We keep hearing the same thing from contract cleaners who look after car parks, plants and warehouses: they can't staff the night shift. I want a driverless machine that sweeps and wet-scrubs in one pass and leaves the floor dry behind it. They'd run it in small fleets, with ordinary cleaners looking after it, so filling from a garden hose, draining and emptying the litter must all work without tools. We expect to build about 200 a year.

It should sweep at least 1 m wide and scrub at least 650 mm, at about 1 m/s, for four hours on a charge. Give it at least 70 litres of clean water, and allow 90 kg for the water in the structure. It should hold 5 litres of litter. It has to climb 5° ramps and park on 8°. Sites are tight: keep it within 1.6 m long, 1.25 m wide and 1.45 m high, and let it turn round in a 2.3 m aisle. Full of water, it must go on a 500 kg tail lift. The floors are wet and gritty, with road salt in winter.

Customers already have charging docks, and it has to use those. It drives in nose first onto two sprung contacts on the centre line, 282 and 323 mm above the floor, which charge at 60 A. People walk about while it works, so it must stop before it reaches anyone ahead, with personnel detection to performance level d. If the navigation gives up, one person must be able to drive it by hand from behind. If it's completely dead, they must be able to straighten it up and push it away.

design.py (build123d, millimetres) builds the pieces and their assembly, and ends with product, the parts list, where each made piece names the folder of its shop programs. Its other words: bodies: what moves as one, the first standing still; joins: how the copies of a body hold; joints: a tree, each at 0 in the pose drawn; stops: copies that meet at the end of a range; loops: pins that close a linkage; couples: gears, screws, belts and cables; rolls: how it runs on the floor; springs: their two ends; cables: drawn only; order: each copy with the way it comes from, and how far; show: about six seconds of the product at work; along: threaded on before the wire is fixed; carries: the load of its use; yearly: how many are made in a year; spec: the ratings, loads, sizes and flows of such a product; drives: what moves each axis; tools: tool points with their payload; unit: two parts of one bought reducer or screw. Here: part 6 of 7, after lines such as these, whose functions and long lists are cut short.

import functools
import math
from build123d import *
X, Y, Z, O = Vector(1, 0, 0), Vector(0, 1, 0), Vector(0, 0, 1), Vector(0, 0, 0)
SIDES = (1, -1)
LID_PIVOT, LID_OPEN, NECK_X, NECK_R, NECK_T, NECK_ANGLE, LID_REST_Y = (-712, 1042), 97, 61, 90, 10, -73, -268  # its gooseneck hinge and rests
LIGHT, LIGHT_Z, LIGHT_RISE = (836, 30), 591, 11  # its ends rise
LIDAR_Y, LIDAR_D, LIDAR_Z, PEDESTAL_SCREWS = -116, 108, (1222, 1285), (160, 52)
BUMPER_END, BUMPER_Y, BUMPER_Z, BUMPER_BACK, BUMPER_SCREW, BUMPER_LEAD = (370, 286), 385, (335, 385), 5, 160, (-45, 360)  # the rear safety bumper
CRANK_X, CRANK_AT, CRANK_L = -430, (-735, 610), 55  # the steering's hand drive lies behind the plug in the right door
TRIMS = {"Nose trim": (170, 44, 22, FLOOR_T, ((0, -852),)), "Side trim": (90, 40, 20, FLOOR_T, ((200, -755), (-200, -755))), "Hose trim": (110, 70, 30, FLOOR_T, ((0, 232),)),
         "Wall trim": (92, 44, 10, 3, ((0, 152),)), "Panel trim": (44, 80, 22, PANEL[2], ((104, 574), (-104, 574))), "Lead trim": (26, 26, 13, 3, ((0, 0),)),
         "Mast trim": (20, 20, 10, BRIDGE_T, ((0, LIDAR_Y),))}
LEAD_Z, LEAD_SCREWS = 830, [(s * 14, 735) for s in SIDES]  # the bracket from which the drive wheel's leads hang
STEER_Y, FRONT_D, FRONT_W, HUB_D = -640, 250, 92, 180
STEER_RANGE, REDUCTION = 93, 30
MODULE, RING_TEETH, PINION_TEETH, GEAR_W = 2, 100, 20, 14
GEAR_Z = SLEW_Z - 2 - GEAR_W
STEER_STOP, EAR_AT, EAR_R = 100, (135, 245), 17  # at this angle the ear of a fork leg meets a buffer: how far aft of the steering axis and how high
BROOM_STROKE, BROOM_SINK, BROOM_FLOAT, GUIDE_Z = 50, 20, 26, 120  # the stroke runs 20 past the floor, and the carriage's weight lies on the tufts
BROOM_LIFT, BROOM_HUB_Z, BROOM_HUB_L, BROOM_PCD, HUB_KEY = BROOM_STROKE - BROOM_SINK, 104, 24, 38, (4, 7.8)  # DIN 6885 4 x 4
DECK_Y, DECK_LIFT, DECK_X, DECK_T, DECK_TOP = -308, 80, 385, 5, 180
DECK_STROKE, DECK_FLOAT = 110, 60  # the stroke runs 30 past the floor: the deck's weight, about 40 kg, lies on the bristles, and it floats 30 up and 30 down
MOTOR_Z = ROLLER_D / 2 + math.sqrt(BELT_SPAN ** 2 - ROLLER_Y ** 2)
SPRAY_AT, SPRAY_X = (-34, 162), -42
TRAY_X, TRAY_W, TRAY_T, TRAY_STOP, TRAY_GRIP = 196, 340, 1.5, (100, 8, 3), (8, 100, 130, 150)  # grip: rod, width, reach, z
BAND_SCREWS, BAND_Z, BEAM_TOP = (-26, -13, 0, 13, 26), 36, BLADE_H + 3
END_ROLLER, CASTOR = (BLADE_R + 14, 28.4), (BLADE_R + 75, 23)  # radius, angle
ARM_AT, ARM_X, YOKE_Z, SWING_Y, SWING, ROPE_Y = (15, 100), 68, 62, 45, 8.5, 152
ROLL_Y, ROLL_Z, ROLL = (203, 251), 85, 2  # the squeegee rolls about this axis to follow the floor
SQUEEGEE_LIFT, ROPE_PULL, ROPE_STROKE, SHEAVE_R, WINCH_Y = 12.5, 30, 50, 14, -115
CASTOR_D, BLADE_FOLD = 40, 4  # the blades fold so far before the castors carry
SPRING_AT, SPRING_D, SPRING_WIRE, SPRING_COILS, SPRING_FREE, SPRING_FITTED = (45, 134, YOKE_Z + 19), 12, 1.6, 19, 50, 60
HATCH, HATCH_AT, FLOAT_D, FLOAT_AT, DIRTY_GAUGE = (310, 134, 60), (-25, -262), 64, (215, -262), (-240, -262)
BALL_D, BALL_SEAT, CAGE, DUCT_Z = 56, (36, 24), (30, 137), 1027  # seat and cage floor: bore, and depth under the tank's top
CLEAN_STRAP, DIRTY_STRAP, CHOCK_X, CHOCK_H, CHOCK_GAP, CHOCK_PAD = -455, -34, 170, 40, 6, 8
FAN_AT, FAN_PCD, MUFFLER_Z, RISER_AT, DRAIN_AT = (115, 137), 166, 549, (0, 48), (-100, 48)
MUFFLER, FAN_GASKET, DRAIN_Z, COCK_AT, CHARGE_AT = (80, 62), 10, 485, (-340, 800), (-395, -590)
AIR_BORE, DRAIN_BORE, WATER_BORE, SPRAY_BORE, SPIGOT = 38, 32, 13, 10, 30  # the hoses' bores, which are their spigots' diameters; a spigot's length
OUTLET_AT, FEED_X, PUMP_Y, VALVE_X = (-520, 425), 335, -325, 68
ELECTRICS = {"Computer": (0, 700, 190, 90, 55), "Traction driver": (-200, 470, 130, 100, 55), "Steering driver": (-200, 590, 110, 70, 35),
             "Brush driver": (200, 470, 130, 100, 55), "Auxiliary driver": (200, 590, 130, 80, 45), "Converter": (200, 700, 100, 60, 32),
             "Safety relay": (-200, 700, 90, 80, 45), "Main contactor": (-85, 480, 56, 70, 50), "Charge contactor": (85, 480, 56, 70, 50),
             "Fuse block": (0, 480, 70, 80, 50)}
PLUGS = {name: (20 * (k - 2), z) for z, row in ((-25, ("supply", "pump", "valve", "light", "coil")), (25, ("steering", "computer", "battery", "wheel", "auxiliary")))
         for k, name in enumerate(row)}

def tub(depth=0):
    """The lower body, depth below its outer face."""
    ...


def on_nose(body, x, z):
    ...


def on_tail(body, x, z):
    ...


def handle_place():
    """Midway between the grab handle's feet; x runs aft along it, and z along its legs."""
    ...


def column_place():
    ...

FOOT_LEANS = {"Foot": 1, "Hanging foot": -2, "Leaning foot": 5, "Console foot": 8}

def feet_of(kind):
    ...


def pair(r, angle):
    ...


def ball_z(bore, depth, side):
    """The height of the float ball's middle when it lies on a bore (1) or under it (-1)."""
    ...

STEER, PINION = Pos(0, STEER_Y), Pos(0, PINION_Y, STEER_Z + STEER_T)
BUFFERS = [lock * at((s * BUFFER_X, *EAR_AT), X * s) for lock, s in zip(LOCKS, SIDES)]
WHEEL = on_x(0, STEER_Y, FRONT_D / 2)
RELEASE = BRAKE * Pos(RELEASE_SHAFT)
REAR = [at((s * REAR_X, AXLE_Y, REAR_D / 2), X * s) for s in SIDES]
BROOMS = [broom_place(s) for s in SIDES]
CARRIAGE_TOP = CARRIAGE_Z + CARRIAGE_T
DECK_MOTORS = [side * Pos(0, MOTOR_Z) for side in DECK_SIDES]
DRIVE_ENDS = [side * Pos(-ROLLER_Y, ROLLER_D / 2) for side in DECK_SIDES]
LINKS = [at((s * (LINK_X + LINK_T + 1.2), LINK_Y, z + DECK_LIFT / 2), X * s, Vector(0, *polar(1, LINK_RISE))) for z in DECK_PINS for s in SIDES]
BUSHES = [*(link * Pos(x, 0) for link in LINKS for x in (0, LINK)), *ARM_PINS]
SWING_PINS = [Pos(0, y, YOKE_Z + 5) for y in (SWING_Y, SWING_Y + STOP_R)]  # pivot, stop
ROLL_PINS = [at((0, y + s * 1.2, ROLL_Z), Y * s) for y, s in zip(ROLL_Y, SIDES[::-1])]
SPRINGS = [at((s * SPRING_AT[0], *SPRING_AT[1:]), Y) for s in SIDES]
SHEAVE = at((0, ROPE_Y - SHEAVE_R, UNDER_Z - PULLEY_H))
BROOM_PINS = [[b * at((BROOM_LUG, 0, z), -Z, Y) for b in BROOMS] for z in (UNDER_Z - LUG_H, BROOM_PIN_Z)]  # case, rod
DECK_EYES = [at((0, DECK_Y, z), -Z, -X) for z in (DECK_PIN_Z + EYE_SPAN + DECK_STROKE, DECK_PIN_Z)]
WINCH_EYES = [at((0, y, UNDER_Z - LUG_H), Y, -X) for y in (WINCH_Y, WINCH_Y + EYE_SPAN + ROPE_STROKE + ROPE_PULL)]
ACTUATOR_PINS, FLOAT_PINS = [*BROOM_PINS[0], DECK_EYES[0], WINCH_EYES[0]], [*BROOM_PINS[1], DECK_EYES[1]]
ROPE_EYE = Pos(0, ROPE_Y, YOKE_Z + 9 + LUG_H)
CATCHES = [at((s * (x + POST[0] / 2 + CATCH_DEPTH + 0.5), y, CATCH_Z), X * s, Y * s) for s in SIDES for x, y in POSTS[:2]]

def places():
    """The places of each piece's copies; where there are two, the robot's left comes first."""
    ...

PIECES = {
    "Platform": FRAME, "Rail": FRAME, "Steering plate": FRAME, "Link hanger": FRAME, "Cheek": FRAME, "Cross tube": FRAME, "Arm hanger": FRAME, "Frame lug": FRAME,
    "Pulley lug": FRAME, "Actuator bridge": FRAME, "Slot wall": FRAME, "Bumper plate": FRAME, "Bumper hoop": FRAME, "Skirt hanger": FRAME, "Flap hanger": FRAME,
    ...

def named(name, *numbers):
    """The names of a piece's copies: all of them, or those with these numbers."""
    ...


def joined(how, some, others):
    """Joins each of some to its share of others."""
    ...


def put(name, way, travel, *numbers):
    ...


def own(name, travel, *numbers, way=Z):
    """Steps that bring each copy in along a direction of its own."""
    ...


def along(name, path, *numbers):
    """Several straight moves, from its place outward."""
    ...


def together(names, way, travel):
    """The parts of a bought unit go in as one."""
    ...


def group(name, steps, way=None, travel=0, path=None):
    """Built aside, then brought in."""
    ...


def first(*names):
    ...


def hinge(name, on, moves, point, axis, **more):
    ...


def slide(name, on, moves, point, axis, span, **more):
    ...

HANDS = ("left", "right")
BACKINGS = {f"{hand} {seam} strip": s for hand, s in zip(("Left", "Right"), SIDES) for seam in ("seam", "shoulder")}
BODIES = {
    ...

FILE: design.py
    "front roller": ["Drive plug-1", "Idler plug-1", "Roller pulley-1", "Roller brush-1", *named("Roller bearing inner", 1, 2, 5, 6), *named("Cross pin", 1, 3), "Key-1",
                     *named("Plug washer", 1, 3), *named("Plug screw", 1, 3)],
    "rear roller": ["Drive plug-2", "Idler plug-2", "Roller pulley-2", "Roller brush-2", *named("Roller bearing inner", 3, 4, 7, 8), *named("Cross pin", 2, 4), "Key-2",
                    *named("Plug washer", 2, 4), *named("Plug screw", 2, 4)],
    "left guard": ["End roller-1"],
    "right guard": ["End roller-2"],
    "rotor": [*named("Traction rotor"), *named("Reducer sun"), *named("Brake disc"), *named("Motor encoder hub")],
    "front wheel": [*named("Reducer hub"), *named("Front tyre")],
    "left broom": ["Broom shaft-1", "Broom hub-1", "Broom-1", "Broom washer-1", "Broom screw-1", *named("Hub screw", 1, 2, 3)],
    "right broom": ["Broom shaft-2", "Broom hub-2", "Broom-2", "Broom washer-2", "Broom screw-2", *named("Hub screw", 4, 5, 6)],
    "deck actuator": [*named("Deck actuator")],
    "deck rod": [*named("Deck actuator rod")],
    "squeegee rod": [*named("Squeegee actuator rod")],
    "sheave": [*named("Sheave")],
    "front motor": ["Roller motor shaft-1", "Motor pulley-1", "Pulley screw-1"],
    "rear motor": ["Roller motor shaft-2", "Motor pulley-2", "Pulley screw-2"],
    "left castor": ["Castor wheel-1"],
    "right castor": ["Castor wheel-2"],
    "hand wheel": [*named("Wheel shaft"), *named("Hand wheel"), *named("Spinner"), *named("Wheel screw")],
    "brake release": ["Brake release-1", "Release lever-1", "Lever screw-1"],
    "lid": ["Lid-1", "Lid hinge-1", *named("Gooseneck"), *named("Neck screw")],
    "float": ["Float ball-1"],
    "drain plug": ["Drain plug-1"],
}

JOINS = [
    # the frame is MIG welded in a jig
    *joined("weld", [*named("Rail"), *named("Link hanger"), *named("Cheek"), *named("Frame lug", 1, 2, 4), *named("Skirt hanger"), *named("Flap hanger"), *named("Rod socket"),
                     *named("Post"), *named("Chock", *range(1, 9)), *named("Tail bracket", 1, 2, 5, 6), *named("Skirt post"), "Handle post-1", "Column post-1",
                     "Pulley lug-1", "Rope keeper-1", "Actuator bridge-1", "Slot wall-1", "Electrics panel-1"], ["Platform-1"]),
    *joined("weld", named("Rail") + named("Steering stop"), ["Steering plate-1"]), *joined("weld", named("Cheek") + named("Arm hanger"), ["Cross tube-1"]),
    *joined("weld", ["Slot wall-1", "Bumper hoop-1"], ["Bumper plate-1"]), ["Frame lug-3", "Actuator bridge-1", "weld"],
    *joined("weld", named("Post", 3, 4, 5, 6), ["Front beam-1", "Rear beam-1"]), *joined("weld", ["Front beam-1", "Rear beam-1", "Mast-1", *named("Chock", *range(9, 13))], ["Shelf-1"]),
    *joined("weld", [*named("Shelf boss"), *named("Gusset"), *named("Tail bracket", 3, 4), "Handle post-1", "Column post-1"], ["Shelf-1"]),
    *joined("weld", ["Handle plate-1", "Column plate-1"], ["Handle post-1", "Column post-1"]), *joined("weld", named("Post cap"), named("Post", 1, 2)),
    *joined("weld", ["Bridge plate-1", *named("Hood bracket"), *named("Gusset")], ["Mast-1"]), *joined("weld", named("Fork leg"), ["Fork plate-1"]),
    *joined("weld", ["Bridge plate-1", "Lidar plate-1"], ["Lidar post-1"]), *joined("weld", named("Skirt ledge"), named("Skirt post")), ["Crank bracket-1", "Post-2", "weld"],
    # the stainless pieces are TIG welded
    *joined("weld", [*named("Deck side"), *named("Tower"), *named("Deck rib"), *named("Deck lug"), *named("Tray runner"), *named("Litter wall")], ["Deck hood-1"]),
    *joined("weld", named("Tray rib"), ["Deck hood-1"]), *joined("weld", named("Tray rib"), ["Deck rib-2"]),
    *joined("weld", named("Deck side"), ["Deflector-1"]), *joined("weld", named("Boss", 1, 2, 3, 4), named("Deck side", 2, 1)), *joined("weld", named("Tray stop"), named("Tray runner")),
    *joined("weld", named("Yoke lug"), ["Yoke-1"]), *joined("weld", named("Carrier lug"), ["Carrier-1"]), ["Pivot bar-1", "Pivot plate-1", "weld"],
    *joined("weld", named("Deck side"), ["Spray bar-1"]), *([rib, lug, "weld"] for rib in named("Deck rib") for lug in named("Deck lug")),
    *joined("weld", named("Spring eye"), ["Lift arm-1", "Yoke-1"]), ["Spray inlet-1", "Spray bar-1", "weld"],
    *joined("weld", named("Tray end"), named("Tray")), *joined("weld", named("Tray grip"), named("Tray")),
    *joined("weld", named("Broom lug"), named("Carriage")), ["Lug-1", "Lift arm-1", "weld"],
    *joined("weld", ["Front wall-1", "Rear wall-1", *named("End wall"), "Suction port-1", *named("Roller post"), *named("Castor bracket"), *named("Boss", 5, 6)], ["Squeegee beam-1"]),
    # the tanks' fittings are spin welded, and the oblong hatch on a hot plate
    *joined("weld", ["Filler cap-1", "Tank outlet-1", "Fill coupling-1", "Overflow-1"], ["Clean tank-1"]), *joined("weld", ["Hatch-1", "Riser-1", "Drain outlet-1", "Float pipe-1"], ["Recovery tank-1"]),
    *joined("weld", named("Level sensor"), ["Clean tank-1", "Recovery tank-1"]),
    *joined("press", ["Water valve-1", "Strainer-1"], ["Pump-1"]),  # push-in fittings, held by toothed collets and sealed by O-rings
    ["Saddle-1", "Squeegee actuator-1", "clamp"], ["Hose clip-1", "Drain cock-1", "clamp"], ["Fan pipe-1", "Suction fan-1", "press"],
    # press fits
    ["Ring gear-1", "Encoder sleeve-1", "press"], ["Front tyre-1", "Reducer hub-1", "press"], *joined("press", named("Hub cap"), named("Rear wheel")),
    *joined("press", named("Grommet"), [*["Brake cover-1"] * 3, "Electrics panel-1", "Shelf-1"]), ["Door plug-1", "Right door-1", "press"],  # a lip behind the wall keeps each in
    *joined("press", named("Pivot bush", *range(1, 9)), named("Link")), *joined("press", named("Pivot bush", 9, 10, 11), ["Lift arm-1"]),
    *joined("press", named("Pivot bush", 13, 14), named("Carrier lug")), *joined("press", named("Cross pin"), named("Drive plug") + named("Idler plug")),
    ["Angle ring-1", "Encoder sleeve-1", "glue"],  # retaining compound
    ["Fan gasket-1", "Suction fan-1", "glue"], ["Lidar seal-1", "Lidar plate-1", "glue"], *joined("glue", named("Chock pad"), named("Chock")),  # self-adhesive
    # bonded with polyurethane adhesive; sensors and cameras sit on foam tape instead, and can be prised off
    *joined("glue", named("Rear tyre"), named("Rear wheel")),
    *joined("glue", [*named("Nose sonar"), *named("Side sonar"), "Notch cup-1", "Bezel-1", "Dock block-1", "Dock receiver-1", "Light strip-1"], ["Fascia-1"]),
    *([f"{kind}-{k}", f"{cover}-1", "glue"] for kind in FOOT_LEANS for k, (cover, _) in enumerate(feet_of(kind), 1)),
    *joined("glue", named("Magnet holder"), ["Left door-1", "Right door-1"]), *joined("glue", named("Skirt holder"), ["Left skirt-1", "Right skirt-1"]),
    *joined("glue", named("Magnet"), named("Magnet holder") + named("Skirt holder")), *joined("glue", named("Flap strip"), named("Flap")),
    *joined("glue", [f"{name}-1" for name in BACKINGS], ["Rear cover-1"]), *joined("glue", named("Rear sonar"), ["Tail panel-1"]),
    *joined("glue", named("Hood boss"), named("Hood bracket")), ["Lid hinge-1", "Lid-1", "glue"],
    *joined("glue", ["Teardrop-1", "Lid bracket-1", "Left lid rest-1", "Right lid rest-1"], ["Hood-1"]), *joined("glue", ["Upper camera-1", "Floor camera-1"], ["Teardrop-1"]),
    *joined("glue", ["Left pod-1", "Flank sensor-1", "Right pod-1", "Flank sensor-2"], ["Left flank-1", "Right flank-1"]),
    *joined("glue", named("Flank camera"), ["Left pod-1", "Right pod-1"]), ["Wide camera-1", "Bezel-1", "glue"], ["Safety edge-1", "Bumper hoop-1", "glue"],
    # doors and skirts pull off by hand, and the trays lift out
    *joined("magnet", named("Magnet"), [*named("Post", 1, 3, 2, 4), *named("Skirt post", 1, 1, 2, 2), "Skirt hanger-1", *named("Skirt post", 3, 3, 4, 4), "Skirt hanger-2"]),
    *joined("rests", named("Tray"), named("Tray runner")),
]

FLOAT_RISE = ball_z(*BALL_SEAT, -1) - ball_z(*CAGE, 1)
JOINTS = [
    hinge("steering", "frame", "fork", STEER.position, Z, range=[-STEER_RANGE, STEER_RANGE]),
    hinge("steering pinion", "frame", "pinion", PINION.position, Z),
    hinge("traction", "fork", "front wheel", WHEEL.position, X),
    hinge("traction rotor", "fork", "rotor", WHEEL.position, X),
    *(hinge(f"{hand} wheel", "frame", f"{hand} wheel", p.position, X) for hand, p in zip(HANDS, REAR)),
    # Below 0 the carriage follows its pin only as far as the tufts bend and wear; the pin goes on down its slot
    *(slide(f"{hand} broom lift", "frame", f"{hand} carriage", p.position, Z, [-BROOM_SINK, BROOM_LIFT]) for hand, p in zip(HANDS, BROOM_PINS[1])),
    *(hinge(f"{hand} broom", f"{hand} carriage", f"{hand} broom", p.position + Z * CARRIAGE_TOP, Z) for hand, p in zip(HANDS, BROOMS)),
    hinge("deck actuator swing", "frame", "deck actuator", DECK_EYES[0].position, X),
    slide("deck lift", "deck actuator", "deck rod", DECK_EYES[1].position, Z, [-DECK_STROKE, 0]),
    *(hinge(f"link {k + 1}", "frame", f"link {k + 1}", p.position, X) for k, p in enumerate(LINKS)),
    hinge("deck pin", "link 1", "deck", BUSHES[1].position, X),
    *(hinge(f"{end} roller", "deck", f"{end} roller", p.position, X) for end, p in zip(("front", "rear"), DRIVE_ENDS)),
    *(hinge(f"{end} motor", "deck", f"{end} motor", p.position, X) for end, p in zip(("front", "rear"), DECK_MOTORS)),
    # The rod runs 20 further out than this range: the rope goes slack, the blades fold, and the squeegee floats on its castors
    slide("squeegee lift", "frame", "squeegee rod", WINCH_EYES[1].position, -Y, [0, ROPE_PULL]),
    hinge("squeegee arm", "frame", "lift arm", (0, *ARM_AT), X),
    hinge("squeegee swing", "lift arm", "yoke", SWING_PINS[0].position, Z, range=[-SWING, SWING]),  # any further, and the blades would meet the rear tyres
    # A level floor holds the lowered squeegee level: it rolls over a camber, or freely when it is lifted
    hinge("squeegee roll", "yoke", "squeegee", ROLL_PINS[0].position, Y, range=[-ROLL, ROLL], holds_by="load", after={"squeegee lift": ROPE_PULL}),
    hinge("sheave", "frame", "sheave", SHEAVE.position, X),
    *(hinge(f"{hand} guard roller", "squeegee", f"{hand} guard", (*p, BEAM_TOP + 20), Z) for hand, p in zip(HANDS, pair(*END_ROLLER))),
    *(hinge(f"{hand} castor", "squeegee", f"{hand} castor", (*p, CASTOR_D / 2 + BLADE_FOLD), X) for hand, p in zip(HANDS, pair(*CASTOR))),
    hinge("hand wheel", "frame", "hand wheel", column_place().position, Plane(column_place()).z_dir, holds_by=["Wheel encoder-1", "Wheel shaft-1"]),
    hinge("brake release", "fork", "brake release", RELEASE.position, X, holds_by=["Brake-1", "Brake release-1"]),
    hinge("lid", "frame", "lid", (0, *LID_PIVOT), X, range=[0, LID_OPEN], holds_by="hand"),
    slide("float", "frame", "float", places()["Float ball"][0].position, Z, [0, FLOAT_RISE], holds_by="load"),
    hinge("drain cock", "frame", "drain plug", (places()["Drain cock"][0] * Pos(0, 0, 36)).position, Plane(places()["Drain cock"][0]).y_dir, range=[0, 90], holds_by=["Drain cock-1", "Drain plug-1"]),
]


def edging(name):
    """An edge trim is laid round its opening and pushed onto the edge."""
    return [{"put": named(name), "in_place": "wound"}]


def frame_steps():
    return [*first("Platform-1"), *put("Rail", -Z, 60), *put("Steering plate", -Z, 60), *put("Steering stop", -Z, 110), *put("Link hanger", -Z, 170), *put("Frame lug", -Z, 50, 1, 2, 4),
            *put("Pulley lug", -Z, 60), *put("Rope keeper", -Z, 60), *put("Cheek", -Z, 300), *put("Cross tube", -Z, 180), *put("Arm hanger", -Z, 140), *put("Skirt hanger", -Z, 130),
            *put("Skirt post", -Z, 50), *put("Skirt ledge", -Z, 20), *put("Flap hanger", -Z, 120), *put("Rod socket", -Z, 40), *put("Slot wall", -Z, 210), *put("Bumper plate", -Z, 60), *put("Bumper hoop", -Z, 60),
            *group("bridge", [*first("Actuator bridge-1"), *put("Frame lug", -Z, 70, 3)], Z, 90), *put("Electrics panel", Z, 50), *put("Post", Z, 50),
            *put("Front beam", Z, 50), *put("Rear beam", Z, 50), *put("Shelf", Z, 50), *put("Shelf boss", -Z, 20), *put("Chock", Z, 50), *put("Mast", Z, 50), *put("Gusset", Z, 50),
            *put("Post cap", Z, 20), *put("Crank bracket", -Y, 20), *put("Tail bracket", Y, 50), *put("Handle post", Z, 290), *put("Column post", Z, 290), *own("Handle plate", 20), *own("Column plate", 20),
            *put("Bridge plate", Z, 30), *put("Lidar post", Z, 30), *put("Lidar plate", Z, 20), *own("Hood bracket", 30), *own("Grommet", 12, 4, 5), *put("Chock pad", Z, 50), *own("Hood boss", 20),
            *(step for name in TRIMS if name != "Lead trim" for step in edging(name))]


def steering_steps():
    fork = [*first("Fork plate-1"), *put("Fork leg", -Z, 50)]
    hub = [*first("Reducer hub-1", "Reducer sun-1", *named("Reducer spindle")), *put("Front tyre", X, 110)]
    motor = [*first("Steering motor-1", "Steering shaft-1"), *put("Pinion", -Z, 60), *own("Pinion screw", 20)]  # it comes out upward with its pinion on
    buffers = [step for k, p in enumerate(BUFFERS, 1) for step in together([f"Steering buffer-{k}", f"Buffer stud-{k}"], -Plane(p).z_dir, 30)]
    return [*together(["Slew outer ring-1", "Slew inner ring-1"], -Z, 250), *own("Outer ring screw", 40), *put("Gear case", -Z, 250), *own("Case screw", 70), *buffers, *own("Buffer nut", 20),
            *group("ring gear", [*first("Ring gear-1"), *put("Encoder sleeve", Z, 30)], -Z, 250), *group("fork", fork, -Z, 280), *own("Fork screw", 50),
            *put("Angle ring", Z, 60), *along("Angle reader", [Y * 70, -Z * 360]), *own("Reader screw", 60), *group("steering motor", motor, Z, 480), *own("Steering motor screw", 220),
            *group("hub", hub, -Z, 240), *put("Shim", -Z, 200), *together(["Traction motor-1", "Traction rotor-1"], -X, 215), *along("Drive screw", [-X * 120, -Z * 250]), *put("Brake flange", X, 90),
            *together(["Brake-1", "Brake disc-1", "Brake release-1", "Release switch-1"], X, 70), *own("Brake screw", 60), *together(["Motor encoder-1", "Motor encoder hub-1"], X, 30), *own("Encoder screw", 20),
            *put("Brake cover", X, 90), *own("Grommet", 12, 1, 2, 3), *along("Cover screw", [X * 120, -Z * 250]), *put("Release lever", X, 20), *own("Lever screw", 15),
            *own("Crank socket", CRANK_L + 10), *own("Panel nut", CRANK_L + 10, 3)]


def bearing(name, k, way, travel):
    return together([f"{name} bearing inner-{k}", f"{name} bearing outer-{k}"], way, travel)


def deck_steps():
    steps = [*first("Deck hood-1"), *put("Tower", Z, 30), *put("Deck rib", Z, 30), *put("Deck lug", Z, 30), *put("Tray rib", Z, 30), *put("Tray runner", -Z, 130), *put("Tray stop", Z, 20),
             *put("Litter wall", -Z, 130, 1, 3), *put("Litter wall", -Z, 130, 2, 4), *own("Deck side", 30, 1), *group("spray bar", [*first("Spray bar-1"), *put("Spray inlet", Z, 20)], -Z, 150),
             *put("Deflector", -Z, 150), *own("Deck side", 30, 2), *put("Boss", Z, 40, 1, 2, 3, 4)]
    for k, link in enumerate(LINKS, 1):  # the links go on before the motors, which would stand in front of their screws
        steps += [*group(f"link {k}", [*first(f"Link-{k}"), *own("Pivot bush", 15, 2 * k - 1, 2 * k, way=-Z)], Plane(link).z_dir, 30), *own("Pivot screw", 40, 2 * k)]
    for k, s in enumerate(SIDES, 1):
        out, idler = X * s, k + 2
        drive = [*first(f"Bearing housing-{k}"), *bearing("Roller", 2 * k - 1, out, 40), *bearing("Roller", 2 * k, out, 40),
                 *group(f"drive plug {k}", [*first(f"Drive plug-{k}"), *own("Cross pin", 90, k)], -out, 70), *own("Key", 10, k, way=-Y)]
        door = [*first(f"Bearing housing-{idler}"), *bearing("Roller", 2 * idler - 1, -out, 40), *bearing("Roller", 2 * idler, -out, 40),
                *group(f"idler plug {k}", [*first(f"Idler plug-{k}"), *own("Cross pin", 90, idler)], out, 40), *own("Idler door", 20, k),
                *own("Housing screw", 20, *range(3 * idler - 2, 3 * idler + 1)), *own("Plug washer", 15, idler), *own("Plug screw", 20, idler)]
        steps += [*group(f"drive end {k}", drive, path=[out * -40, -Z * 130]), *own("Housing screw", 20, *range(3 * k - 2, 3 * k + 1)),
                  {"put": [f"Roller motor-{k}", f"Roller motor shaft-{k}"], "path": [out * -4, Z * 130]}, *own("Roller motor screw", 25, *range(4 * k - 3, 4 * k + 1)),
                  *own("Roller pulley", 40, k), *own("Plug washer", 15, k), *own("Plug screw", 20, k), *own("Motor pulley", 40, k), *own("Pulley screw", 15, k),
                  {"put": [f"Belt-{k}"], "in_place": "wound"},  # endless: with the motor slid in, it is laid round the flanged pulley and pushed onto the plain one
                  *own("Belt guard", 50, k), *own("Guard screw", 45, 2 * k - 1, 2 * k),
                  *put("Roller brush", -out, 790, k), *group(f"idler door {k}", door, -out, 70), *own("Door screw", 30, 2 * k - 1, 2 * k)]
    return [*steps, *together(["Deck actuator-1", "Deck actuator rod-1"], Z, 40), *pinned("Float pin", 3, Z, 50)]


def pinned(name, k, away, out=40):
    """A shoulder screw and its nut."""
    nut = k + len(ACTUATOR_PINS) * (name == "Float pin")
    axis = Plane((ACTUATOR_PINS + FLOAT_PINS)[nut - 1]).x_dir
    return [*along(name, [axis * out, away * 120], k), *along("Pin nut", [axis * -out, away * 120], nut)]


def lift_steps():
    steps = [{"put": ["Squeegee actuator-1", "Squeegee actuator rod-1"], "path": [-Z * 36, -Y * 120, -Z * 300]}, *pinned("Actuator pin", 4, -Z * 3), *put("Saddle", Y, 100), *own("Saddle screw", 20),
             *put("Sheave", X, 30), *own("Pivot screw", 30, 11), *group("deck", deck_steps(), -Z, 450), *pinned("Actuator pin", 3, -Y * 2, 70),
             *own("Pivot screw", 40, 1, 3, 5, 7), *put("Guide rod", -Z, 265), *own("Rod screw", 25)]
    for k, s in enumerate(SIDES, 1):
        carriage = [*first(f"Carriage-{k}"), *put("Broom lug", Z, 20, 2 * k - 1, 2 * k), *put("Linear bush", Z, 20, 2 * k - 1, 2 * k), *own("Bush screw", 65, *range(4 * k - 3, 4 * k + 1)),
                    *together([f"Broom motor-{k}", f"Broom shaft-{k}"], Z, 50), *own("Broom motor screw", 25, *range(4 * k - 3, 4 * k + 1)),
                    *together([f"Broom actuator-{k}", f"Broom actuator rod-{k}"], Z, 40), *pinned("Float pin", k, Z, 48)]
        steps += [*group(f"carriage {k}", carriage, -Z, 300), *along("Actuator pin", [Y * s * 88, -Z * 400], k), *own("Pin nut", 20, k)]
    return steps


def squeegee_steps():
    beam = [*first("Squeegee beam-1"), *put("Front wall", -Z, 40), *put("Rear wall", -Z, 40), *put("End wall", -Z, 40), *put("Suction port", Z, 20), *put("Roller post", Z, 20),
            *put("Boss", -Z, 20, 5, 6), *put("Castor bracket", Z, 20), *put("Front blade", -Z, 60), *put("Front band", -Z, 60), *put("Rear blade", Y, 30), *put("Rear band", Y, 30),
            *own("End blade", 20), *own("End washer", 10), *own("Band screw", 15),
            *(step for k in (1, 2) for step in group(f"castor {k}", [*first(f"Castor-{k}", f"Castor wheel-{k}"), *put("Castor nut", Z, 45, k)], -Z, 100)),
            *own("Castor wing nut", 30), *put("End roller", Z, 30), *own("Wing screw", 25, 3, 4)]
    carrier = [*first("Carrier-1"), *put("Carrier lug", Z, 20), *own("Pivot bush", 15, 13, 14, way=-Z)]
    yoke = [*first("Yoke-1"), *put("Spring eye", Z, 20, 3, 4), *put("Yoke lug", Z, 20), *group("carrier", carrier, -Z, 60), *own("Pivot screw", 30, 14), *own("Roll screw", 30)]
    arm = [*first("Lift arm-1"), *put("Lug", Z, 20), *put("Spring eye", Z, 20, 1, 2), *own("Pivot bush", 15, 9, 10, 11, 12, way=-Z), *put("Thrust ring", Z, 15),
           *group("yoke", yoke, -Z, 50), *own("Pivot screw", 30, 12, 13), *own("Swing nut", 20), *put("Spring", Z, 40)]
    return [*group("pivot", [*first("Pivot plate-1"), *put("Pivot bar", X, 90)], -Z, 130), *own("Angle washer", 10), *own("Angle screw", 30),
            *group("arm", arm, -Z, 60), *own("Pivot screw", 30, 9, 10), *group("squeegee", beam, Y, 200), *own("Wing screw", 25, 1, 2)]


def inside_steps():
    pump = [*first("Pump-1"), *put("Water valve", -X, 20), *put("Strainer", X, 20)]
    fan = [*first("Suction fan-1"), *put("Fan gasket", Y, 30)]
    return [*put("Battery lead clip", Z, 20), *put("Fan lead clip", Z, 20), *own("Clip screw", 20), *put("Charge socket", Z, 20), *own("Socket screw", 60),
            *group("pump", pump, path=[Z * 90, -Y * 150, Z * 400]), *along("Pump screw", [Z * 120, -Y * 300]),
            *group("battery", [*first("Battery-1"), *put("Battery strap", Z, 250)], -X, 880), *own("Strap screw", 20, 3, 4),
            *group("fan", fan, path=[-Z * 20, Y * 260]), *along("Fan screw", [-Z * 215, Y * 300]), *put("Fan pipe", Z, 60),
            *own("Terminal standoff", 20), *(step for name in ELECTRICS for step in put(name, -Y, 80)), *own("Unit screw", 70), *put("Link bar", -Y, 20), *put("Ring lug", -Y, 20, 1, 2, 5, 6), *put("Ring lug", -Y, 20, 3, 4),
            *put("Stud nut", -Y, 20), *put("Terminal cover", -Y, 40), *own("Terminal screw", 40), *own("Standoff", 20), *put("Vehicle board", -Y, 60), *own("Board screw", 20),
            *put("Scanner", -Y, 120), *own("Scanner screw", 90), *own("Slot plate", 10), *own("Slot screw", 15), *put("Safety edge", -Y, 120), *own("Edge screw", 15)]


def tank_steps():
    """The recovery tank goes in from the front, under the mast; the clean tank then drops in ahead of it."""
    clean = [*first("Clean tank-1"), *put("Filler cap", Z, 20), *put("Level sensor", Z, 25, 1), *put("Tank outlet", X, 20), *put("Fill coupling", Z, 110), *put("Overflow", -Z, 540)]
    dirty = [*first("Recovery tank-1"), *put("Hatch", Z, 20), *put("Level sensor", Z, 25, 2), *put("Riser", -Z, 320), *put("Drain outlet", -Z, 20), *together(["Float pipe-1", "Float ball-1"], Z, 150),
             *put("Recovery tank strap", Z, 340)]
    return [*group("recovery tank", dirty, path=[Z * (CHOCK_H + 1), -Y * 335, Z * 500]), *own("Shelf screw", 20),
            *put("Lead bracket", Y, 20), *along("Bracket screw", [Y * 60, X * 60, Z * 600]), *edging("Lead trim"), *group("clean tank", clean, Z, 620), *put("Clean tank strap", Z, 600), *own("Strap screw", 20, 1, 2)]


def with_feet(cover):
    return [*first(f"{cover}-1"), *(step for kind in FOOT_LEANS for k, (owner, _) in enumerate(feet_of(kind), 1) if owner == cover for step in own(kind, 30, k, way=-Z))]


def cover_steps():
    dock = [*first("Dock block-1"), *put("Dock strip", -Y, 20), *put("Strip sleeve", Y, 20), *put("Strip washer", Y, 10), *own("Strip screw", 25)]
    fascia = [*with_feet("Fascia"), *own("Nose sonar", 25), *own("Side sonar", 25), *put("Notch cup", Y, 40),
              *group("bezel", [*first("Bezel-1"), *put("Wide camera", Y, 20)], Y, 90), *group("dock", dock, Y, 40),
              *put("Dock receiver", -Y, 30), *put("Light strip", -Y, 170), *own("Door lug", 20, way=-Z), *own("Fascia screw", 20)]
    top = [*with_feet("Console"), *own("Stop button", 25), *own("Stop contacts", 25, way=-Z), *put("Pedestal", Z, 20), *own("Pedestal screw", 20)]
    rear = [*with_feet("Rear cover"), *(step for name, s in BACKINGS.items() for step in put(name, -X * s - Z * 0.3, 60)), *own("Touch screen", 25), *own("Panel nut", 20, 1),
            *(step for head, block in (("Key switch", "Key contacts"), ("Drive paddle", "Paddle contacts"), ("Release button", "Release contacts")) for step in own(head, 25) + own(block, 25, way=-Z)),
            *own("Hose clip", 20), *own("Clip nut", 15)]
    tail = [*first("Tail panel-1"), *own("Rear sonar", 25), *own("Rear camera", 25), *own("Panel nut", 20, 2), *own("Drain elbow", 50), *own("Drain nut", 50)]
    hood = [*with_feet("Hood"), *group("teardrop", [*first("Teardrop-1"), *own("Upper camera", 50), *along("Floor camera", [(Y + Z) * 30, Y * 80])], Y, 120),
            *put("Lid bracket", -Z, 60), *put("Left lid rest", -Z, 30), *put("Right lid rest", -Z, 30),
            *group("lid hinge", [*first("Lid hinge-1"), *put("Gooseneck", X, 20, 1), *put("Gooseneck", -X, 20, 2), *own("Neck screw", 25)], -Z, 160), *own("Lid pin", 40), *own("Lid nut", 20), *put("Lid", Z, 30)]
    steps = [*group("fascia", fascia, -Y, 300), *own("Foot screw", 260, 1, 2, 3, 4), *put("Lidar seal", Z, 20), *together(["Lidar-1", "Lidar cap-1"], Z, 20), *own("Lidar screw", 80),
             *group("console", top, Z, 220), *own("Console screw", 25)]
    for k, (hand, s) in enumerate(zip(("Left", "Right"), SIDES), 1):
        holders = range(5 * k - 4, 5 * k + 1)
        skirt = [*first(f"{hand} skirt-1"), *own("Skirt holder", 20, *holders, way=-Z), *own("Magnet", 20, *(n + len(CATCHES) for n in holders), way=-Z)]
        steps += [*group(f"side {k}", with_feet(f"{hand} side"), X * s, 100), *group(f"flap {k}", [*first(f"Flap-{k}"), *own("Flap strip", 20, k)], X * s, 100),
                  *own("Flap screw", 20, 2 * k - 1, 2 * k), *group(f"skirt {k}", skirt, X * s, 100)]
    steps += [*own("Foot screw", 400, *range(5, 13)), *group("rear cover", rear, Z, 700), *own("Foot screw", 300, *range(13, 17)),
              *own("Grab handle", 40), *along("Handle screw", [Plane(handle_place()).z_dir * -40, -Y * 1200]),
              *together(["Wheel encoder-1", "Wheel shaft-1"], -Plane(column_place()).z_dir, 90), *own("Column screw", 40),
              *own("Hand wheel", 30), *own("Wheel screw", 25), *own("Spinner", 20), *tank_steps(), *group("tail", tail, Y, 150), *own("Tail screw", 20),
              *put("Rear bumper", Y, 60), *own("Bumper screw", 100), *together(["Drain cock-1", "Drain plug-1"], Plane(places()["Drain cock"][0]).z_dir, 60)]
    for k, (hand, s) in enumerate(zip(("Left", "Right"), SIDES), 1):
        rests = range(6 * k - 5, 6 * k - 2)  # the hood's edge lies on these lugs
        pod = [*first(f"{hand} pod-1"), *own("Flank camera", 40, k)]
        flank = [*first(f"{hand} flank-1"), *group(f"pod {k}", pod, X * s, 120), *own("Flank sensor", 25, k), *own("Seam lug", 20, *range(3 * k - 2, 3 * k + 1), way=-Z), *own("Flank screw", 20, *rests)]
        steps += [*group(f"flank {k}", flank, X * s, 180), *own("Flank screw", 20, *range(6 * k - 2, 6 * k + 1), 2 * k + 11, 2 * k + 12)]
    steps += [*group("hood", hood, Z, 700), *own("Hood screw", 35)]
    for k, (hand, s) in enumerate(zip(("Left", "Right"), SIDES), 1):
        steps += along("Foot screw", [-Z * 25, X * s * 100], 16 + k)
        steps += group(f"door {k}", [*first(f"{hand} door-1"), *put("Magnet holder", -X * s, 20, 2 * k - 1, 2 * k), *put("Magnet", -X * s, 20, 2 * k - 1, 2 * k)], X * s, 60)
    return [*steps, *own("Door plug", 12)]


def tray_steps():
    steps = []
    for k in (1, 2):
        tray = [*first(f"Tray-{k}"), *put("Tray end", X, 20, 2 * k - 1), *put("Tray end", -X, 20, 2 * k), *put("Tray grip", Y, 20, k)]
        steps += group(f"tray {k}", tray, path=[Z * (TRAY_STOP[1] + 0.5), Y * 600])
    return steps


def wheel_steps():
    steps = []
    for k, s in enumerate(SIDES, 1):
        wheel = [*first(f"Rear wheel-{k}"), *own("Rear tyre", 80, k), *bearing("Wheel", 2 * k - 1, X * s, 70), *bearing("Wheel", 2 * k, X * s, 70)]
        steps += [*group(f"wheel {k}", wheel, X * s, 110), *own("Axle washer", 40, k), *own("Axle screw", 50, k), *own("Hub cap", 40, k)]
    return [*steps, *put("Broom hub", -Z, 40), *own("Broom washer", 10), *own("Broom screw", 20), *put("Broom", -Z, 40), *own("Hub screw", 50)]


ORDER = [*frame_steps(), *own("Stub axle", 30), *own("Flange screw", 25), *steering_steps(), *lift_steps(), *inside_steps(), *cover_steps(),
         *wheel_steps(), *squeegee_steps(), *tray_steps()]

# ---------------------------------------------------------------- cables and hoses.

def port(name, *point, k=1):
    """A point of a copy, given in its own coordinates."""
    return (places()[name][k - 1] * Pos(*point)).position


def socket(name, side, up):
    """A way in the keyed socket at one side of a unit on the panel."""
    return port(name, side * (ELECTRICS[name][2] / 2 + 5), up, 17)


def stud(name, end, across, out=27):
    """A terminal in the top (1) or the bottom (-1) of a unit."""
    return port(name, across, end * ELECTRICS[name][3] / 2, out)


def plug(name):
    return port("Vehicle board", *PLUGS[name], 1.6)


def lead(d, finish, *route):
    """A cable along corners, each bent to 3.2 d. It starts on the frame; at a body's name it hangs free, and goes on from the next corner on that body."""
    runs, through, r = [["frame"]], [], 3.2 * d
    for item in route:
        runs.append([item]) if isinstance(item, str) else runs[-1].append(Vector(item))
    for body, *points in runs:
        ways = [(b - a).normalized() for a, b in zip(points, points[1:])]
        marks = [(points[0], ways[0])]
        for p, u, v in zip(points[1:], ways, ways[1:]):
            half = math.radians(u.get_angle(v)) / 2
            apex = [(p + (v - u).normalized() * r * (1 / math.cos(half) - 1), (u + v).normalized())] if half > 0.4 else []
            marks += [(p - u * r * math.tan(half), u), *apex, (p + v * r * math.tan(half), v)]
        marks.append((points[-1], ways[-1]))
        through += [[body, p, way] for k, (p, way) in enumerate(marks) if k + 1 == len(marks) or (marks[k + 1][0] - p).length > 1]
    return {"d": d, "finish": finish, "through": through}


def hanging(bore, high, fork, end):
    """The end of a lead that hangs from the lead bracket down the steering axis, twists freely down to the fork, and runs out over the tyre."""
    (x, y), (u, v), over = bore, fork, FRONT_D + 14
    return [(x, STEER_Y + y, high), (x, STEER_Y + y, LEAD_Z - 10), "fork", (u, STEER_Y + v, GEAR_Z), (u, STEER_Y + v, over), (end.X, STEER_Y + v, over), end]


def hose(d, finish, *through):
    return {"d": d, "finish": finish, "through": [[body, Vector(p), Vector(way)] for body, p, way in through]}


PLUS, MINUS, POWER, PHASE, SIGNAL, HOSE = "red rubber", "black rubber", "#26282a rubber", "orange rubber", "#7b7f83 rubber", "#3c4044 rubber"
# Supply rails
#   24 V battery:  battery (25.6 V, 330 Ah, 200 A fuse inside, switched on by the key) -> 150 A fuse and negative bar in the fuse block, 35 mm2
#   24 V drives:   fuse block -> link bars -> two-pole main contactor (200 A, precharged) -> traction and brush drivers, 16 mm2 silicone leads
#                  -> a 25 A fuse in each lead -> steering and auxiliary drivers, 2 x 2.5 mm2
#   24 V control:  fuse block -> safety relay (5 A; it feeds scanner, brake and main contactor's coil), vehicle board (5 A), converter (7.5 A)
#   12 V, 10 A:    converter -> computer, which feeds lidar, cameras, screen, level sensors and the two sonar buses
#   charge, 60 A:  docking strips -> charge contactor, which the vehicle board closes once the dock is known -> link bars -> fuse block
#                  charge socket behind the right door -> 80 A fuse in the fuse block; it needs no power, and a charger on it wakes a flat pack
# Loads and inputs
#   traction motor (38 A, 90 A peak) and its encoder                  traction driver, through the steering bore
#   brake (1 A) and its release switch                                safety relay, through the steering bore
#   steering motor (8 A) and angle reader                             steering driver; the reader's second lead takes both channels to the safety relay
#   roller motors (2 x 24 A) and suction fan (24 A)                   brush driver
#   broom motors (2 x 4 A) and four lift actuators (3 A each)         auxiliary driver
#   pump, water valve, light bar, charge contactor's coil, hand wheel vehicle board
#   stop button, edge, rear bumper, scanner, paddle, release button   safety relay, two channels each
#   CAN joins computer, vehicle board, safety relay, battery and the four drivers
# Stopping
#   The safety relay takes the traction driver's torque off, unpowers the brake and drops the main contactor, whose mirror contact it reads back.
#   It gives torque only after the release switch has shown the brake applied with its coil off: with the hand release latched, the machine does not start.
#   From the traction encoder and the angle reader it takes speed and steering angle, and by both it picks the scanner's field and the speed limit.
#   Past 95 degrees of steering, on either of the reader's channels, it drops the main contactor and so the steering driver; at 100 the fork meets a buffer.
#   The full machine brakes at 2.55 m/s2 after 0.15 s of delay: 0.4 m from 1.1 m/s. The field then reaches 0.7 m ahead of the edge, and as wide as the brooms sweep.
#   The scanner sees 116 degrees to each side, and not the flanks. So 1.1 m/s is allowed up to 10 degrees of steering, 0.4 up to 30, and 0.2 beyond:
#   no point of a flank or a broom moves sideways faster than 0.3 m/s, and from full lock it stops in 55 mm, within the 89 of the brooms' tufts.
#   With the field muted, to dock, it is held to 0.05 m/s: it stops in 8 mm, and the edge gives 18 before the docking strips touch.
#   In reverse it is held to 0.1 m/s: it stops in 17 mm, and the rear bumper is 77 deep in the middle and 25 at its ends. Camera and sonars only warn.
#   Paddle and release button together back it off a pressed edge or bumper at 0.05 m/s; the button alone lifts the brake of a standing machine.
#   Without power, the wheel is wound straight through the plug in the right door (50 turns from full lock, under 0.5 N m), the red lever on the brake cover
#   lifts the brake, and the machine is pushed by its handle.
# Leads run in braided sleeves that are tied to the frame, and end in keyed plugs or ring lugs; hoses end in cuffs with worm clips. These and the lead fuses are left out
CABLES = [
    # power
    lead(10, PLUS, port("Battery", -325, -154, 170), (-325, -330, 550), (-325, -330, 395), (-325, -824, 395), (-14, -824, 395), stud("Fuse block", -1, -14, 11)),
    lead(10, MINUS, port("Battery", -340, -154, 170), (-340, -330, 550), (-340, -330, 390), (-340, -835, 390), (14, -835, 390), stud("Fuse block", -1, 14, 22)),
    lead(8, PLUS, port("Ring lug", 34, 0, 6), (-101, -869, 560), (-165, -858, 560), stud("Traction driver", 1, 35, 45)),
    lead(8, MINUS, port("Ring lug", 34, 0, 6, k=2), (-101, -869, 392), (-165, -858, 392), stud("Traction driver", -1, 35, 45)),
    lead(8, PLUS, port("Ring lug", 34, 0, 6, k=3), (-162, -872, 496), (-162, -930, 496), (-162, -930, 550), (200, -930, 550), (200, -858, 550),
         stud("Brush driver", 1, 0, 45)),

    lead(8, MINUS, port("Ring lug", 34, 0, 6, k=4), (-162, -872, 464), (-162, -930, 464), (-162, -930, 390), (140, -930, 390), (140, -858, 390), (200, -858, 390),
         stud("Brush driver", -1, 0, 45)),
    lead(7, PLUS, port("Strip screw", 0, 0, 5, k=4), (-35, -869, 323), (-80, -869, 323), (-80, -869, 370), (0, -869, 370), (0, -869, 402), (0, -892, 428),
         (0, -892, 570), (56, -892, 570), (101, -869, 570), port("Ring lug", 34, 0, 6, k=5)),
    lead(7, MINUS, port("Strip screw", 0, 0, 5), (35, -920, 282), (35, -920, 340), (35, -869, 340), (35, -869, 390), (101, -869, 390), port("Ring lug", 34, 0, 6, k=6)),
    lead(7, PLUS, port("Charge socket", 22, -10, 38), (-330, -600, 418), (-330, -600, 470), (-330, -910, 470), (-330, -910, 400), (-27, -910, 400), (-27, -855, 400),
         stud("Fuse block", -1, -27, 42)),
    lead(7, MINUS, port("Charge socket", 22, 10, 38), (-310, -580, 418), (-310, -580, 470), (-310, -900, 470), (-310, -900, 390), (27, -900, 390), (27, -855, 390),
         stud("Fuse block", -1, 27, 42)),
    lead(7, POWER, stud("Traction driver", 1, 30, 17), stud("Steering driver", -1, 30, 17)),
    lead(7, POWER, stud("Brush driver", 1, 30, 17), stud("Auxiliary driver", -1, 30, 17)),
    lead(5, POWER, stud("Fuse block", 1, 26), (26, -840, 640), (280, -840, 640), (280, -880, 640), (280, -880, 700), (280, -830, 700), socket("Converter", 1, 0)),
    lead(5, POWER, stud("Fuse block", 1, -10, 43), (-10, -856, 570), (30, -856, 570), (30, -890, 570), (-40, -890, 570), plug("supply")),
    lead(4, POWER, stud("Fuse block", 1, -26), (-26, -840, 610), (-120, -840, 610), (-120, -870, 610), (-120, -870, 680), (-120, -830, 680),
         socket("Safety relay", 1, -20)),
    lead(6, POWER, socket("Converter", -1, -15), socket("Computer", 1, -15)),
    # key, stop circuit and contactor coils
    lead(4, SIGNAL, port("Key contacts", 0, 0, -42), (74, 110, 935), (-320, 110, 935), (-320, -215, 935), (-385, -215, 935), (-385, -215, 535),
         (-385, -305, 535), (-358, -305, 535), port("Battery", -358, -154, 155)),
    lead(4, SIGNAL, socket("Safety relay", 1, -8), (-130, -830, 692), (-130, -860, 692), (-130, -860, 600), (-130, -830, 600), (-85, -830, 600),
         stud("Main contactor", 1, 0, 17)),
    lead(4, SIGNAL, socket("Safety relay", -1, -22), (-290, -830, 678), (-290, -830, 494), socket("Traction driver", -1, 24)),
    lead(5, SIGNAL, stud("Safety relay", 1, -30), (-230, -840, 760), (-310, -840, 760), (-310, -470, 760), (-310, -470, 1060), (-310, -74, 1060), (172, -74, 1060),
         port("Stop contacts", 0, 0, -42)),
    lead(4, SIGNAL, stud("Safety relay", 1, -20), (-220, -840, 770), (-220, -870, 770), (-330, -870, 770), (-330, 110, 770), (-330, 110, 941), (194, 110, 941),
         port("Paddle contacts", 0, 0, -42)),
    lead(4, SIGNAL, stud("Safety relay", 1, 20), (-180, -840, 760), (-180, -870, 760), (-330, -870, 760), (-330, 120, 760), (-330, 120, 936), (0, 120, 936),
         port("Release contacts", 0, 0, -42)),
    lead(4, SIGNAL, socket("Safety relay", -1, 0), (-270, -830, 700), (-270, -890, 700), (-270, -890, 430), (-30, -890, 430), (-30, -860, 430), (0, -860, 430),
         (0, -860, 148), (0, -997, 148)),
    lead(5, SIGNAL, socket("Safety relay", -1, -10), (-270, -830, 690), (-270, -880, 690), (-270, -880, 390), (-20, -880, 390), (-20, -840, 390), (-20, -840, 350),
         (-20, -926, 350), port("Scanner", -20, -30, 96)),
    lead(4, SIGNAL, socket("Safety relay", -1, 10), (-360, -830, 710), (-360, -400, 710), (-360, -400, 400), (-388, -400, 400), (-388, 205, 400), (-45, 205, 400), (-45, 232, 400),
         (-45, 232, BUMPER_LEAD[1]), on_tail(tub(), *BUMPER_LEAD)[0]),
    lead(4, SIGNAL, plug("coil"), (40, -860, 570), (70, -860, 570), (70, -830, 570), stud("Charge contactor", 1, -15, 17)),
    # CAN
    lead(4, SIGNAL, socket("Safety relay", 1, 22), socket("Computer", -1, 22)),
    lead(4, SIGNAL, stud("Computer", -1, -20, 47), (-20, -860, 620), plug("computer")),
    lead(4, SIGNAL, plug("steering"), (-40, -860, 620), (-40, -860, 650), (-40, -830, 650), (-40, -830, 610), socket("Steering driver", 1, 20)),
    lead(4, SIGNAL, plug("auxiliary"), (40, -860, 620), (40, -860, 650), (40, -830, 650), (40, -830, 610), socket("Auxiliary driver", -1, 20)),
    lead(4, SIGNAL, plug("battery"), (0, -890, 620), (0, -890, 420), (-110, -890, 420), (-110, -710, 420), (-110, -710, 570), (-310, -710, 570),
         port("Battery", -310, -154, 190)),
    lead(4, SIGNAL, stud("Traction driver", 1, -30, 17), stud("Steering driver", -1, -30, 17)),
    lead(4, SIGNAL, stud("Brush driver", 1, -30, 17), stud("Auxiliary driver", -1, -30, 17)),
    # steering and traction
    lead(7, PHASE, socket("Steering driver", 1, 0), (-90, -830, 590), (-90, -760, 590), (-18, -760, 590), port("Steering motor", -18, 0, 216)),
    lead(4, SIGNAL, socket("Steering driver", -1, 0), (-280, -830, 590), (-280, -890, 590), (-280, -890, 400), (-70, -890, 400), (-70, -860, 400), (-70, -860, 370),
         (-70, -830, 370), (-70, -830, 343), (-70, -540, 343), (0, -540, 343), port("Angle reader", 0, 87, 8)),
    lead(4, SIGNAL, socket("Safety relay", -1, 20), (-285, -830, 720), (-285, -895, 720), (-285, -895, 406), (-75, -895, 406), (-75, -860, 406), (-75, -860, 370),
         (-75, -830, 370), (-75, -830, 343), (-75, -534, 343), (10, -534, 343), port("Angle reader", 10, 87, 8)),
    lead(6, PHASE, socket("Traction driver", -1, -24), (-320, -830, 446), (-320, -830, 860), (-4, -830, 860),
         *hanging((-4, -7), 860, (-8, -12), port("Traction motor", 12, 88, 42))),
    lead(6, PHASE, socket("Traction driver", -1, -12), (-300, -830, 458), (-300, -730, 458), (-300, -730, 870), (-4, -730, 870),
         *hanging((-4, 0), 870, (-8, 0), port("Traction motor", 0, 88, 42))),
    lead(6, PHASE, socket("Traction driver", -1, 0), (-310, -830, 470), (-310, -830, 760), (-4, -830, 760), (-4, -830, 880),
         *hanging((-4, 7), 880, (-8, 12), port("Traction motor", -12, 88, 42))),
    lead(4, SIGNAL, socket("Traction driver", -1, 12), (-300, -830, 482), (-300, -830, 750), (6, -830, 750), (6, -830, 870),
         *hanging((6, 4), 870, (8, 6), port("Motor encoder", 6, 20, 10))),
    lead(4, SIGNAL, stud("Safety relay", 1, 30), (-170, -840, 770), (-170, -870, 770), (-70, -870, 770), (-70, -820, 770), (6, -820, 770), (6, -820, 860),
         *hanging((6, -4), 860, (8, -6), port("Brake", -6, 51, 34))),
    lead(4, SIGNAL, stud("Safety relay", 1, 10), (-190, -840, 780), (-190, -870, 780), (-70, -870, 780), (-70, -820, 780), (10, -820, 780), (10, -820, 850),
         *hanging((10, 0), 850, (8, 0), port("Release switch", 0, 58, 15))),
    # cleaning gear: a loop at each lift
    lead(7, PHASE, socket("Brush driver", 1, -30), (300, -830, 440), (300, -760, 440), (184, -760, 440), (184, -760, 360), (184, -240, 360), (340, -240, 360),
         (340, -210, 360), "deck", (209, -210, DECK_LIFT + MOTOR_Z), port("Roller motor", 0, 60, 176)),
    lead(7, PHASE, socket("Brush driver", 1, -10), (300, -830, 460), (300, -760, 460), (220, -760, 460), (220, -760, 310), (175, -760, 310), (130, -700, 310), (130, -490, 310),
         (-138, -490, 310), (-138, -490, 360), (-184, -490, 360), (-184, -240, 360), (-340, -240, 360), (-340, -210, 360),
         "deck", (-209, -210, DECK_LIFT + MOTOR_Z), port("Roller motor", 0, 60, 176, k=2)),
    lead(7, PHASE, socket("Brush driver", 1, 10), (330, -830, 480), (330, -830, 390), (330, -300, 390), (380, -300, 390), (380, 90, 390), (380, 90, 479), (200, 90, 479), (200, 137, 479),
         port("Suction fan", 46, 0, -150)),
    lead(5, PHASE, socket("Auxiliary driver", 1, -20), (300, -830, 570), (300, -730, 570), (220, -730, 570), (220, -770, 570), (220, -770, 360), (280, -770, 360),
         (280, -560, 360), "left carriage", (396, -560, 292), port("Broom motor", 0, 41, 151)),
    lead(5, POWER, socket("Auxiliary driver", 1, -7), (300, -830, 583), (300, -760, 583), (210, -760, 583), (210, -760, 317), (210, -633, 317),
         port("Broom actuator", 0, -57.5, 40)),
    lead(5, PHASE, socket("Auxiliary driver", -1, -20), (90, -830, 570), (90, -770, 570), (-180, -770, 570), (-180, -770, 360), (-280, -770, 360), (-280, -560, 360),
         "right carriage", (-396, -560, 292), port("Broom motor", 0, 41, 151, k=2)),
    lead(5, POWER, socket("Auxiliary driver", -1, 0), (90, -830, 590), (90, -750, 590), (-170, -750, 590), (-170, -750, 317), (-170, -633, 317),
         port("Broom actuator", 0, -57.5, 40, k=2)),
    lead(5, POWER, socket("Auxiliary driver", 1, 7), (310, -830, 597), (310, -338, 597), (-80, -338, 597), (-80, -338, 512), (-60, -338, 512), "deck actuator",
         (-26, -338, 512), port("Deck actuator", 21, -30, 34)),
    lead(5, POWER, socket("Auxiliary driver", 1, 20), (300, -830, 610), (300, -760, 610), (174, -760, 610), (174, -760, 360), (174, -120, 360), (174, -120, 327),
         (-40, -120, 327), (-40, -81, 327), port("Squeegee actuator", 21, -30, 34)),
    lead(5, POWER, plug("pump"), (-20, -850, 570), (-20, -850, 530), (310, -850, 530), (310, -325, 530), (170, -325, 530), port("Pump", -20, 0, 31)),
    lead(4, POWER, plug("valve"), (0, -850, 570), (30, -850, 570), (30, -850, 540), (310, -850, 540), (310, -325, 540), (68, -325, 540), port("Water valve", 0, 0, 52)),
    # light, controls and sensors
    lead(4, POWER, plug("light"), (20, -840, 570), (20, -840, 540), (20, -880, 540), (20, -880, 591), on_nose(tub(), 20, LIGHT_Z)[0] + Y * 10),
    lead(4, SIGNAL, plug("wheel"), (20, -880, 620), (20, -880, 750), (-300, -880, 750), (-300, -740, 750), (-300, -740, 980), (-300, 103, 980), (-164, 103, 980),
         port("Wheel encoder", 0, 0, -62)),
    lead(5, SIGNAL, stud("Computer", 1, 70), (72, -840, 970), (72, -710, 970), (310, -710, 970), (310, 80, 970), (72, 80, 970), (72, 142, 970),
         port("Touch screen", 0, 0, -14)),
    lead(5, SIGNAL, stud("Computer", 1, -70), (-70, -840, 770), (-290, -840, 770), (-290, -710, 770), (-290, -710, 1020), (-290, -180, 1020), (0, -180, 1020),
         (0, LIDAR_Y, 1020), port("Lidar", 0, 0, 0)),
    lead(5, SIGNAL, stud("Computer", -1, -70, 47), (-70, -860, 580), (-70, -900, 580), (20, -900, 580), (20, -900, 425), (20, -860, 425), (20, -860, 350),
         (20, -926, 350), port("Scanner", 20, -30, 96)),
    lead(4, SIGNAL, stud("Computer", -1, 70, 47), (70, -860, 580), (30, -860, 580), (30, -890, 580), (30, -890, 490), (60, -890, 490), port("Wide camera", 60, 0, -30)),
    lead(4, SIGNAL, stud("Computer", 1, 20), (20, -840, 840), (20, -810, 840), (-30, -810, 840), (-30, -810, 939), (0, -810, 939), port("Upper camera", 0, 0, 0)),
    lead(4, SIGNAL, stud("Computer", 1, -20), (-20, -840, 850), (-50, -840, 850), (-50, -840, 894), (0, -840, 894), (0, -888, 894), port("Floor camera", 0, 0, 0)),
    lead(4, SIGNAL, stud("Computer", 1, 80), (80, -840, 770), (80, -720, 770), (80, -720, 400), (398, -720, 400), (398, 210, 400), (149, 210, 400), (149, 210, 430),
         port("Rear camera", 0, 0, -14)),
    lead(4, SIGNAL, stud("Computer", -1, -50, 47), (-50, -860, 560), (-50, -900, 560), (0, -900, 560), (0, -900, 440), (0, -960, 440), (0, -960, 388),
         port("Dock receiver", 0, 0, 22)),
    lead(3.5, SIGNAL, stud("Computer", 1, 50), (50, -840, 971), (80, -840, 971), (80, -720, 971), (320, -720, 971), (320, -9, 971), (446, -9, 971),
         port("Flank camera", 0, 0, 0)),
    lead(4, SIGNAL, socket("Computer", 1, 8), (140, -830, 708), (140, -870, 708), (173, -870, 708), (173, -870, 519), port("Nose sonar", -13, 0, -18)),
    lead(4, SIGNAL, port("Nose sonar", 13, 0, -18), (198, -880, 519), (198, -880, 470), (300, -880, 470), (300, -786, 470), (300, -786, 505),
         port("Side sonar", -13, 0, -18)),
    lead(4, SIGNAL, port("Side sonar", 13, 0, -18), (405, -791, 531), (405, -791, 674), (405, -280, 674), port("Flank sensor", 3, 0, -14)),
    lead(4, SIGNAL, port("Flank sensor", -3, 0, -14), (389, -280, 668), (389, -390, 668), (389, -390, 390), (389, 210, 390), (40, 210, 390), (40, 210, 300),
         (283, 210, 300), port("Rear sonar", -13, 0, -18)),
    lead(4, SIGNAL, stud("Computer", 1, 35), (35, -840, 820), (35, -710, 820), (35, -710, 957), (5, -710, 957), port("Level sensor", 5, -16, 7)),
    lead(3.5, SIGNAL, stud("Computer", 1, -50), (-50, -840, 780), (-330, -840, 780), (-330, -9, 780), (-330, -9, 971), (-446, -9, 971),
         port("Flank camera", 0, 0, 0, k=2)),
    lead(4, SIGNAL, socket("Computer", -1, 8), (-140, -830, 708), (-140, -870, 708), (-173, -870, 708), (-173, -870, 519), port("Nose sonar", 13, 0, -18, k=2)),
    lead(4, SIGNAL, port("Nose sonar", -13, 0, -18, k=2), (-198, -870, 519), (-198, -870, 550), (-330, -870, 550), (-330, -870, 505), (-330, -786, 505),
         port("Side sonar", -13, 0, -18, k=2)),
    lead(4, SIGNAL, port("Side sonar", 13, 0, -18, k=2), (-385, -791, 531), (-385, -791, 668), (-385, -280, 668), port("Flank sensor", 3, 0, -14, k=2)),
    lead(4, SIGNAL, port("Flank sensor", -3, 0, -14, k=2), (-400, -280, 674), (-400, -390, 674), (-400, -390, 390), (-400, 210, 390), (-40, 210, 390), (-40, 210, 300),
         (-283, 210, 300), port("Rear sonar", 13, 0, -18, k=2)),
    lead(4, SIGNAL, stud("Computer", 1, -35), (-35, -840, 820), (-35, -720, 820), (-300, -720, 820), (-300, -720, 972), (-300, -257, 972),
         port("Level sensor", -16, 5, 7, k=2)),
    # the flexible shaft of the steering's hand drive
    hose(10, HOSE, ("frame", port("Steering motor", 0, 0, 216), Z), ("frame", (-100, -755, 651), -X), ("frame", port("Crank socket", 0, 0, -CRANK_L), -X)),
    # the squeegee's lifting rope
    hose(2.5, "stainless steel", ("squeegee rod", port("Squeegee actuator rod", 0, 0, 5), Y),
         ("frame", SHEAVE.position + Z * SHEAVE_R, Y),
         ("frame", SHEAVE.position + (Y + Z).normalized() * SHEAVE_R, Y - Z),
         ("frame", SHEAVE.position + Y * SHEAVE_R, -Z), ("lift arm", ROPE_EYE.position + Z * 11, -Z)),
    # air: squeegee to riser, float to fan. Dirty water: tank to tail, and on to the drain cock. Clean water: tank to strainer, valve to spray bar
    lead(AIR_BORE + 7, HOSE, port("Riser", 0, 0, -8), (*RISER_AT, 528), (0, 218, 425), (0, 236, 364), "squeegee", port("Suction port", 0, 0, 60),
         port("Suction port", 0, 0, 20)),
    lead(AIR_BORE + 7, HOSE, (FLOAT_AT[0], -218, DUCT_Z), (FLOAT_AT[0], -150, DUCT_Z), (FAN_AT[0], 25, DUCT_Z), (FAN_AT[0], 93, DUCT_Z)),
    lead(DRAIN_BORE + 6, HOSE, port("Drain outlet", 0, 0, -8), (*DRAIN_AT, DRAIN_Z), port("Drain elbow", 0, 0, -20)),
    lead(DRAIN_BORE + 6, HOSE, port("Drain elbow", 38, 0, 36), port("Drain elbow", 356, 0, 30), port("Drain cock", 0, 0, -140), port("Drain cock", 0, 0, -20)),
    lead(WATER_BORE + 6, HOSE, (FEED_X, OUTLET_AT[0] + 20, OUTLET_AT[1]), (FEED_X, PUMP_Y - 20, OUTLET_AT[1])),
    lead(SPRAY_BORE + 4, HOSE, port("Water valve", 0, 0, -26), (VALVE_X, PUMP_Y, 305), (VALVE_X, -170, 305), (15, -170, 305), "deck", (SPRAY_X, -250, 345),
         port("Spray inlet", 0, 0, 99), port("Spray inlet", 0, 0, 18)),
]

product = {
    "name": "Driverless sweeper-scrubber",
    "yearly": 200,
    "pieces": {name: piece if "bought" in piece else {"folder": name.lower().replace(" ", "_"), **piece} for name, piece in PIECES.items()},
    "bodies": BODIES,
    "joins": JOINS,
    "joints": JOINTS,
    "loops": [*({"between": [f"link {k + 1}", "deck"], "at": BUSHES[2 * k + 1].position, "axis": X} for k in (1, 2, 3)),
              {"between": ["deck rod", "deck"], "at": DECK_EYES[1].position, "axis": X}],  # this pin floats in its slot once the rollers carry the deck
    "couples": [{"follows": "steering pinion", "drive": "steering", "ratio": -RING_TEETH / PINION_TEETH, "between": ["Pinion-1", "Ring gear-1"]},
                {"follows": "traction rotor", "drive": "traction", "ratio": -REDUCTION, "between": ["Reducer sun-1", "Reducer hub-1"], "unit": True},
                *({"follows": f"{end} motor", "drive": f"{end} roller", "between": [f"Motor pulley-{k}", f"Roller pulley-{k}"], "belt": f"Belt-{k}"} for k, end in ((1, "front"), (2, "rear"))),
                {"follows": "squeegee arm", "drive": "squeegee lift", "ratio": SQUEEGEE_LIFT / ROPE_PULL, "cable": True}],
    "stops": [*({"joint": "steering", "at": -s * STEER_STOP, "between": [f"Fork leg-{k}", f"Steering buffer-{k}"]} for k, s in enumerate(SIDES, 1)),
              *({"joint": "squeegee swing", "at": s * SWING, "between": ["Pivot bush-12", "Lift arm-1"]} for s in SIDES),
              *({"joint": "squeegee roll", "at": s * ROLL, "between": ["Carrier-1", "Yoke-1"]} for s in SIDES),
              {"joint": "lid", "at": 0, "between": ["Lid-1", "Left lid rest-1"]}, {"joint": "lid", "at": LID_OPEN, "between": ["Gooseneck-1", "Lid bracket-1"]},
              *({"joint": "float", "at": z, "between": ["Float ball-1", "Float pipe-1"]} for z in (0, FLOAT_RISE)),
              *({"joint": "drain cock", "at": a, "between": ["Drain plug-1", "Drain cock-1"]} for a in (0, 90))],
    "springs": [{"copy": f"Spring-{k}", "from": ["lift arm", p.position], "to": ["yoke", p.position + Y * SPRING_FITTED]} for k, p in enumerate(SPRINGS, 1)],
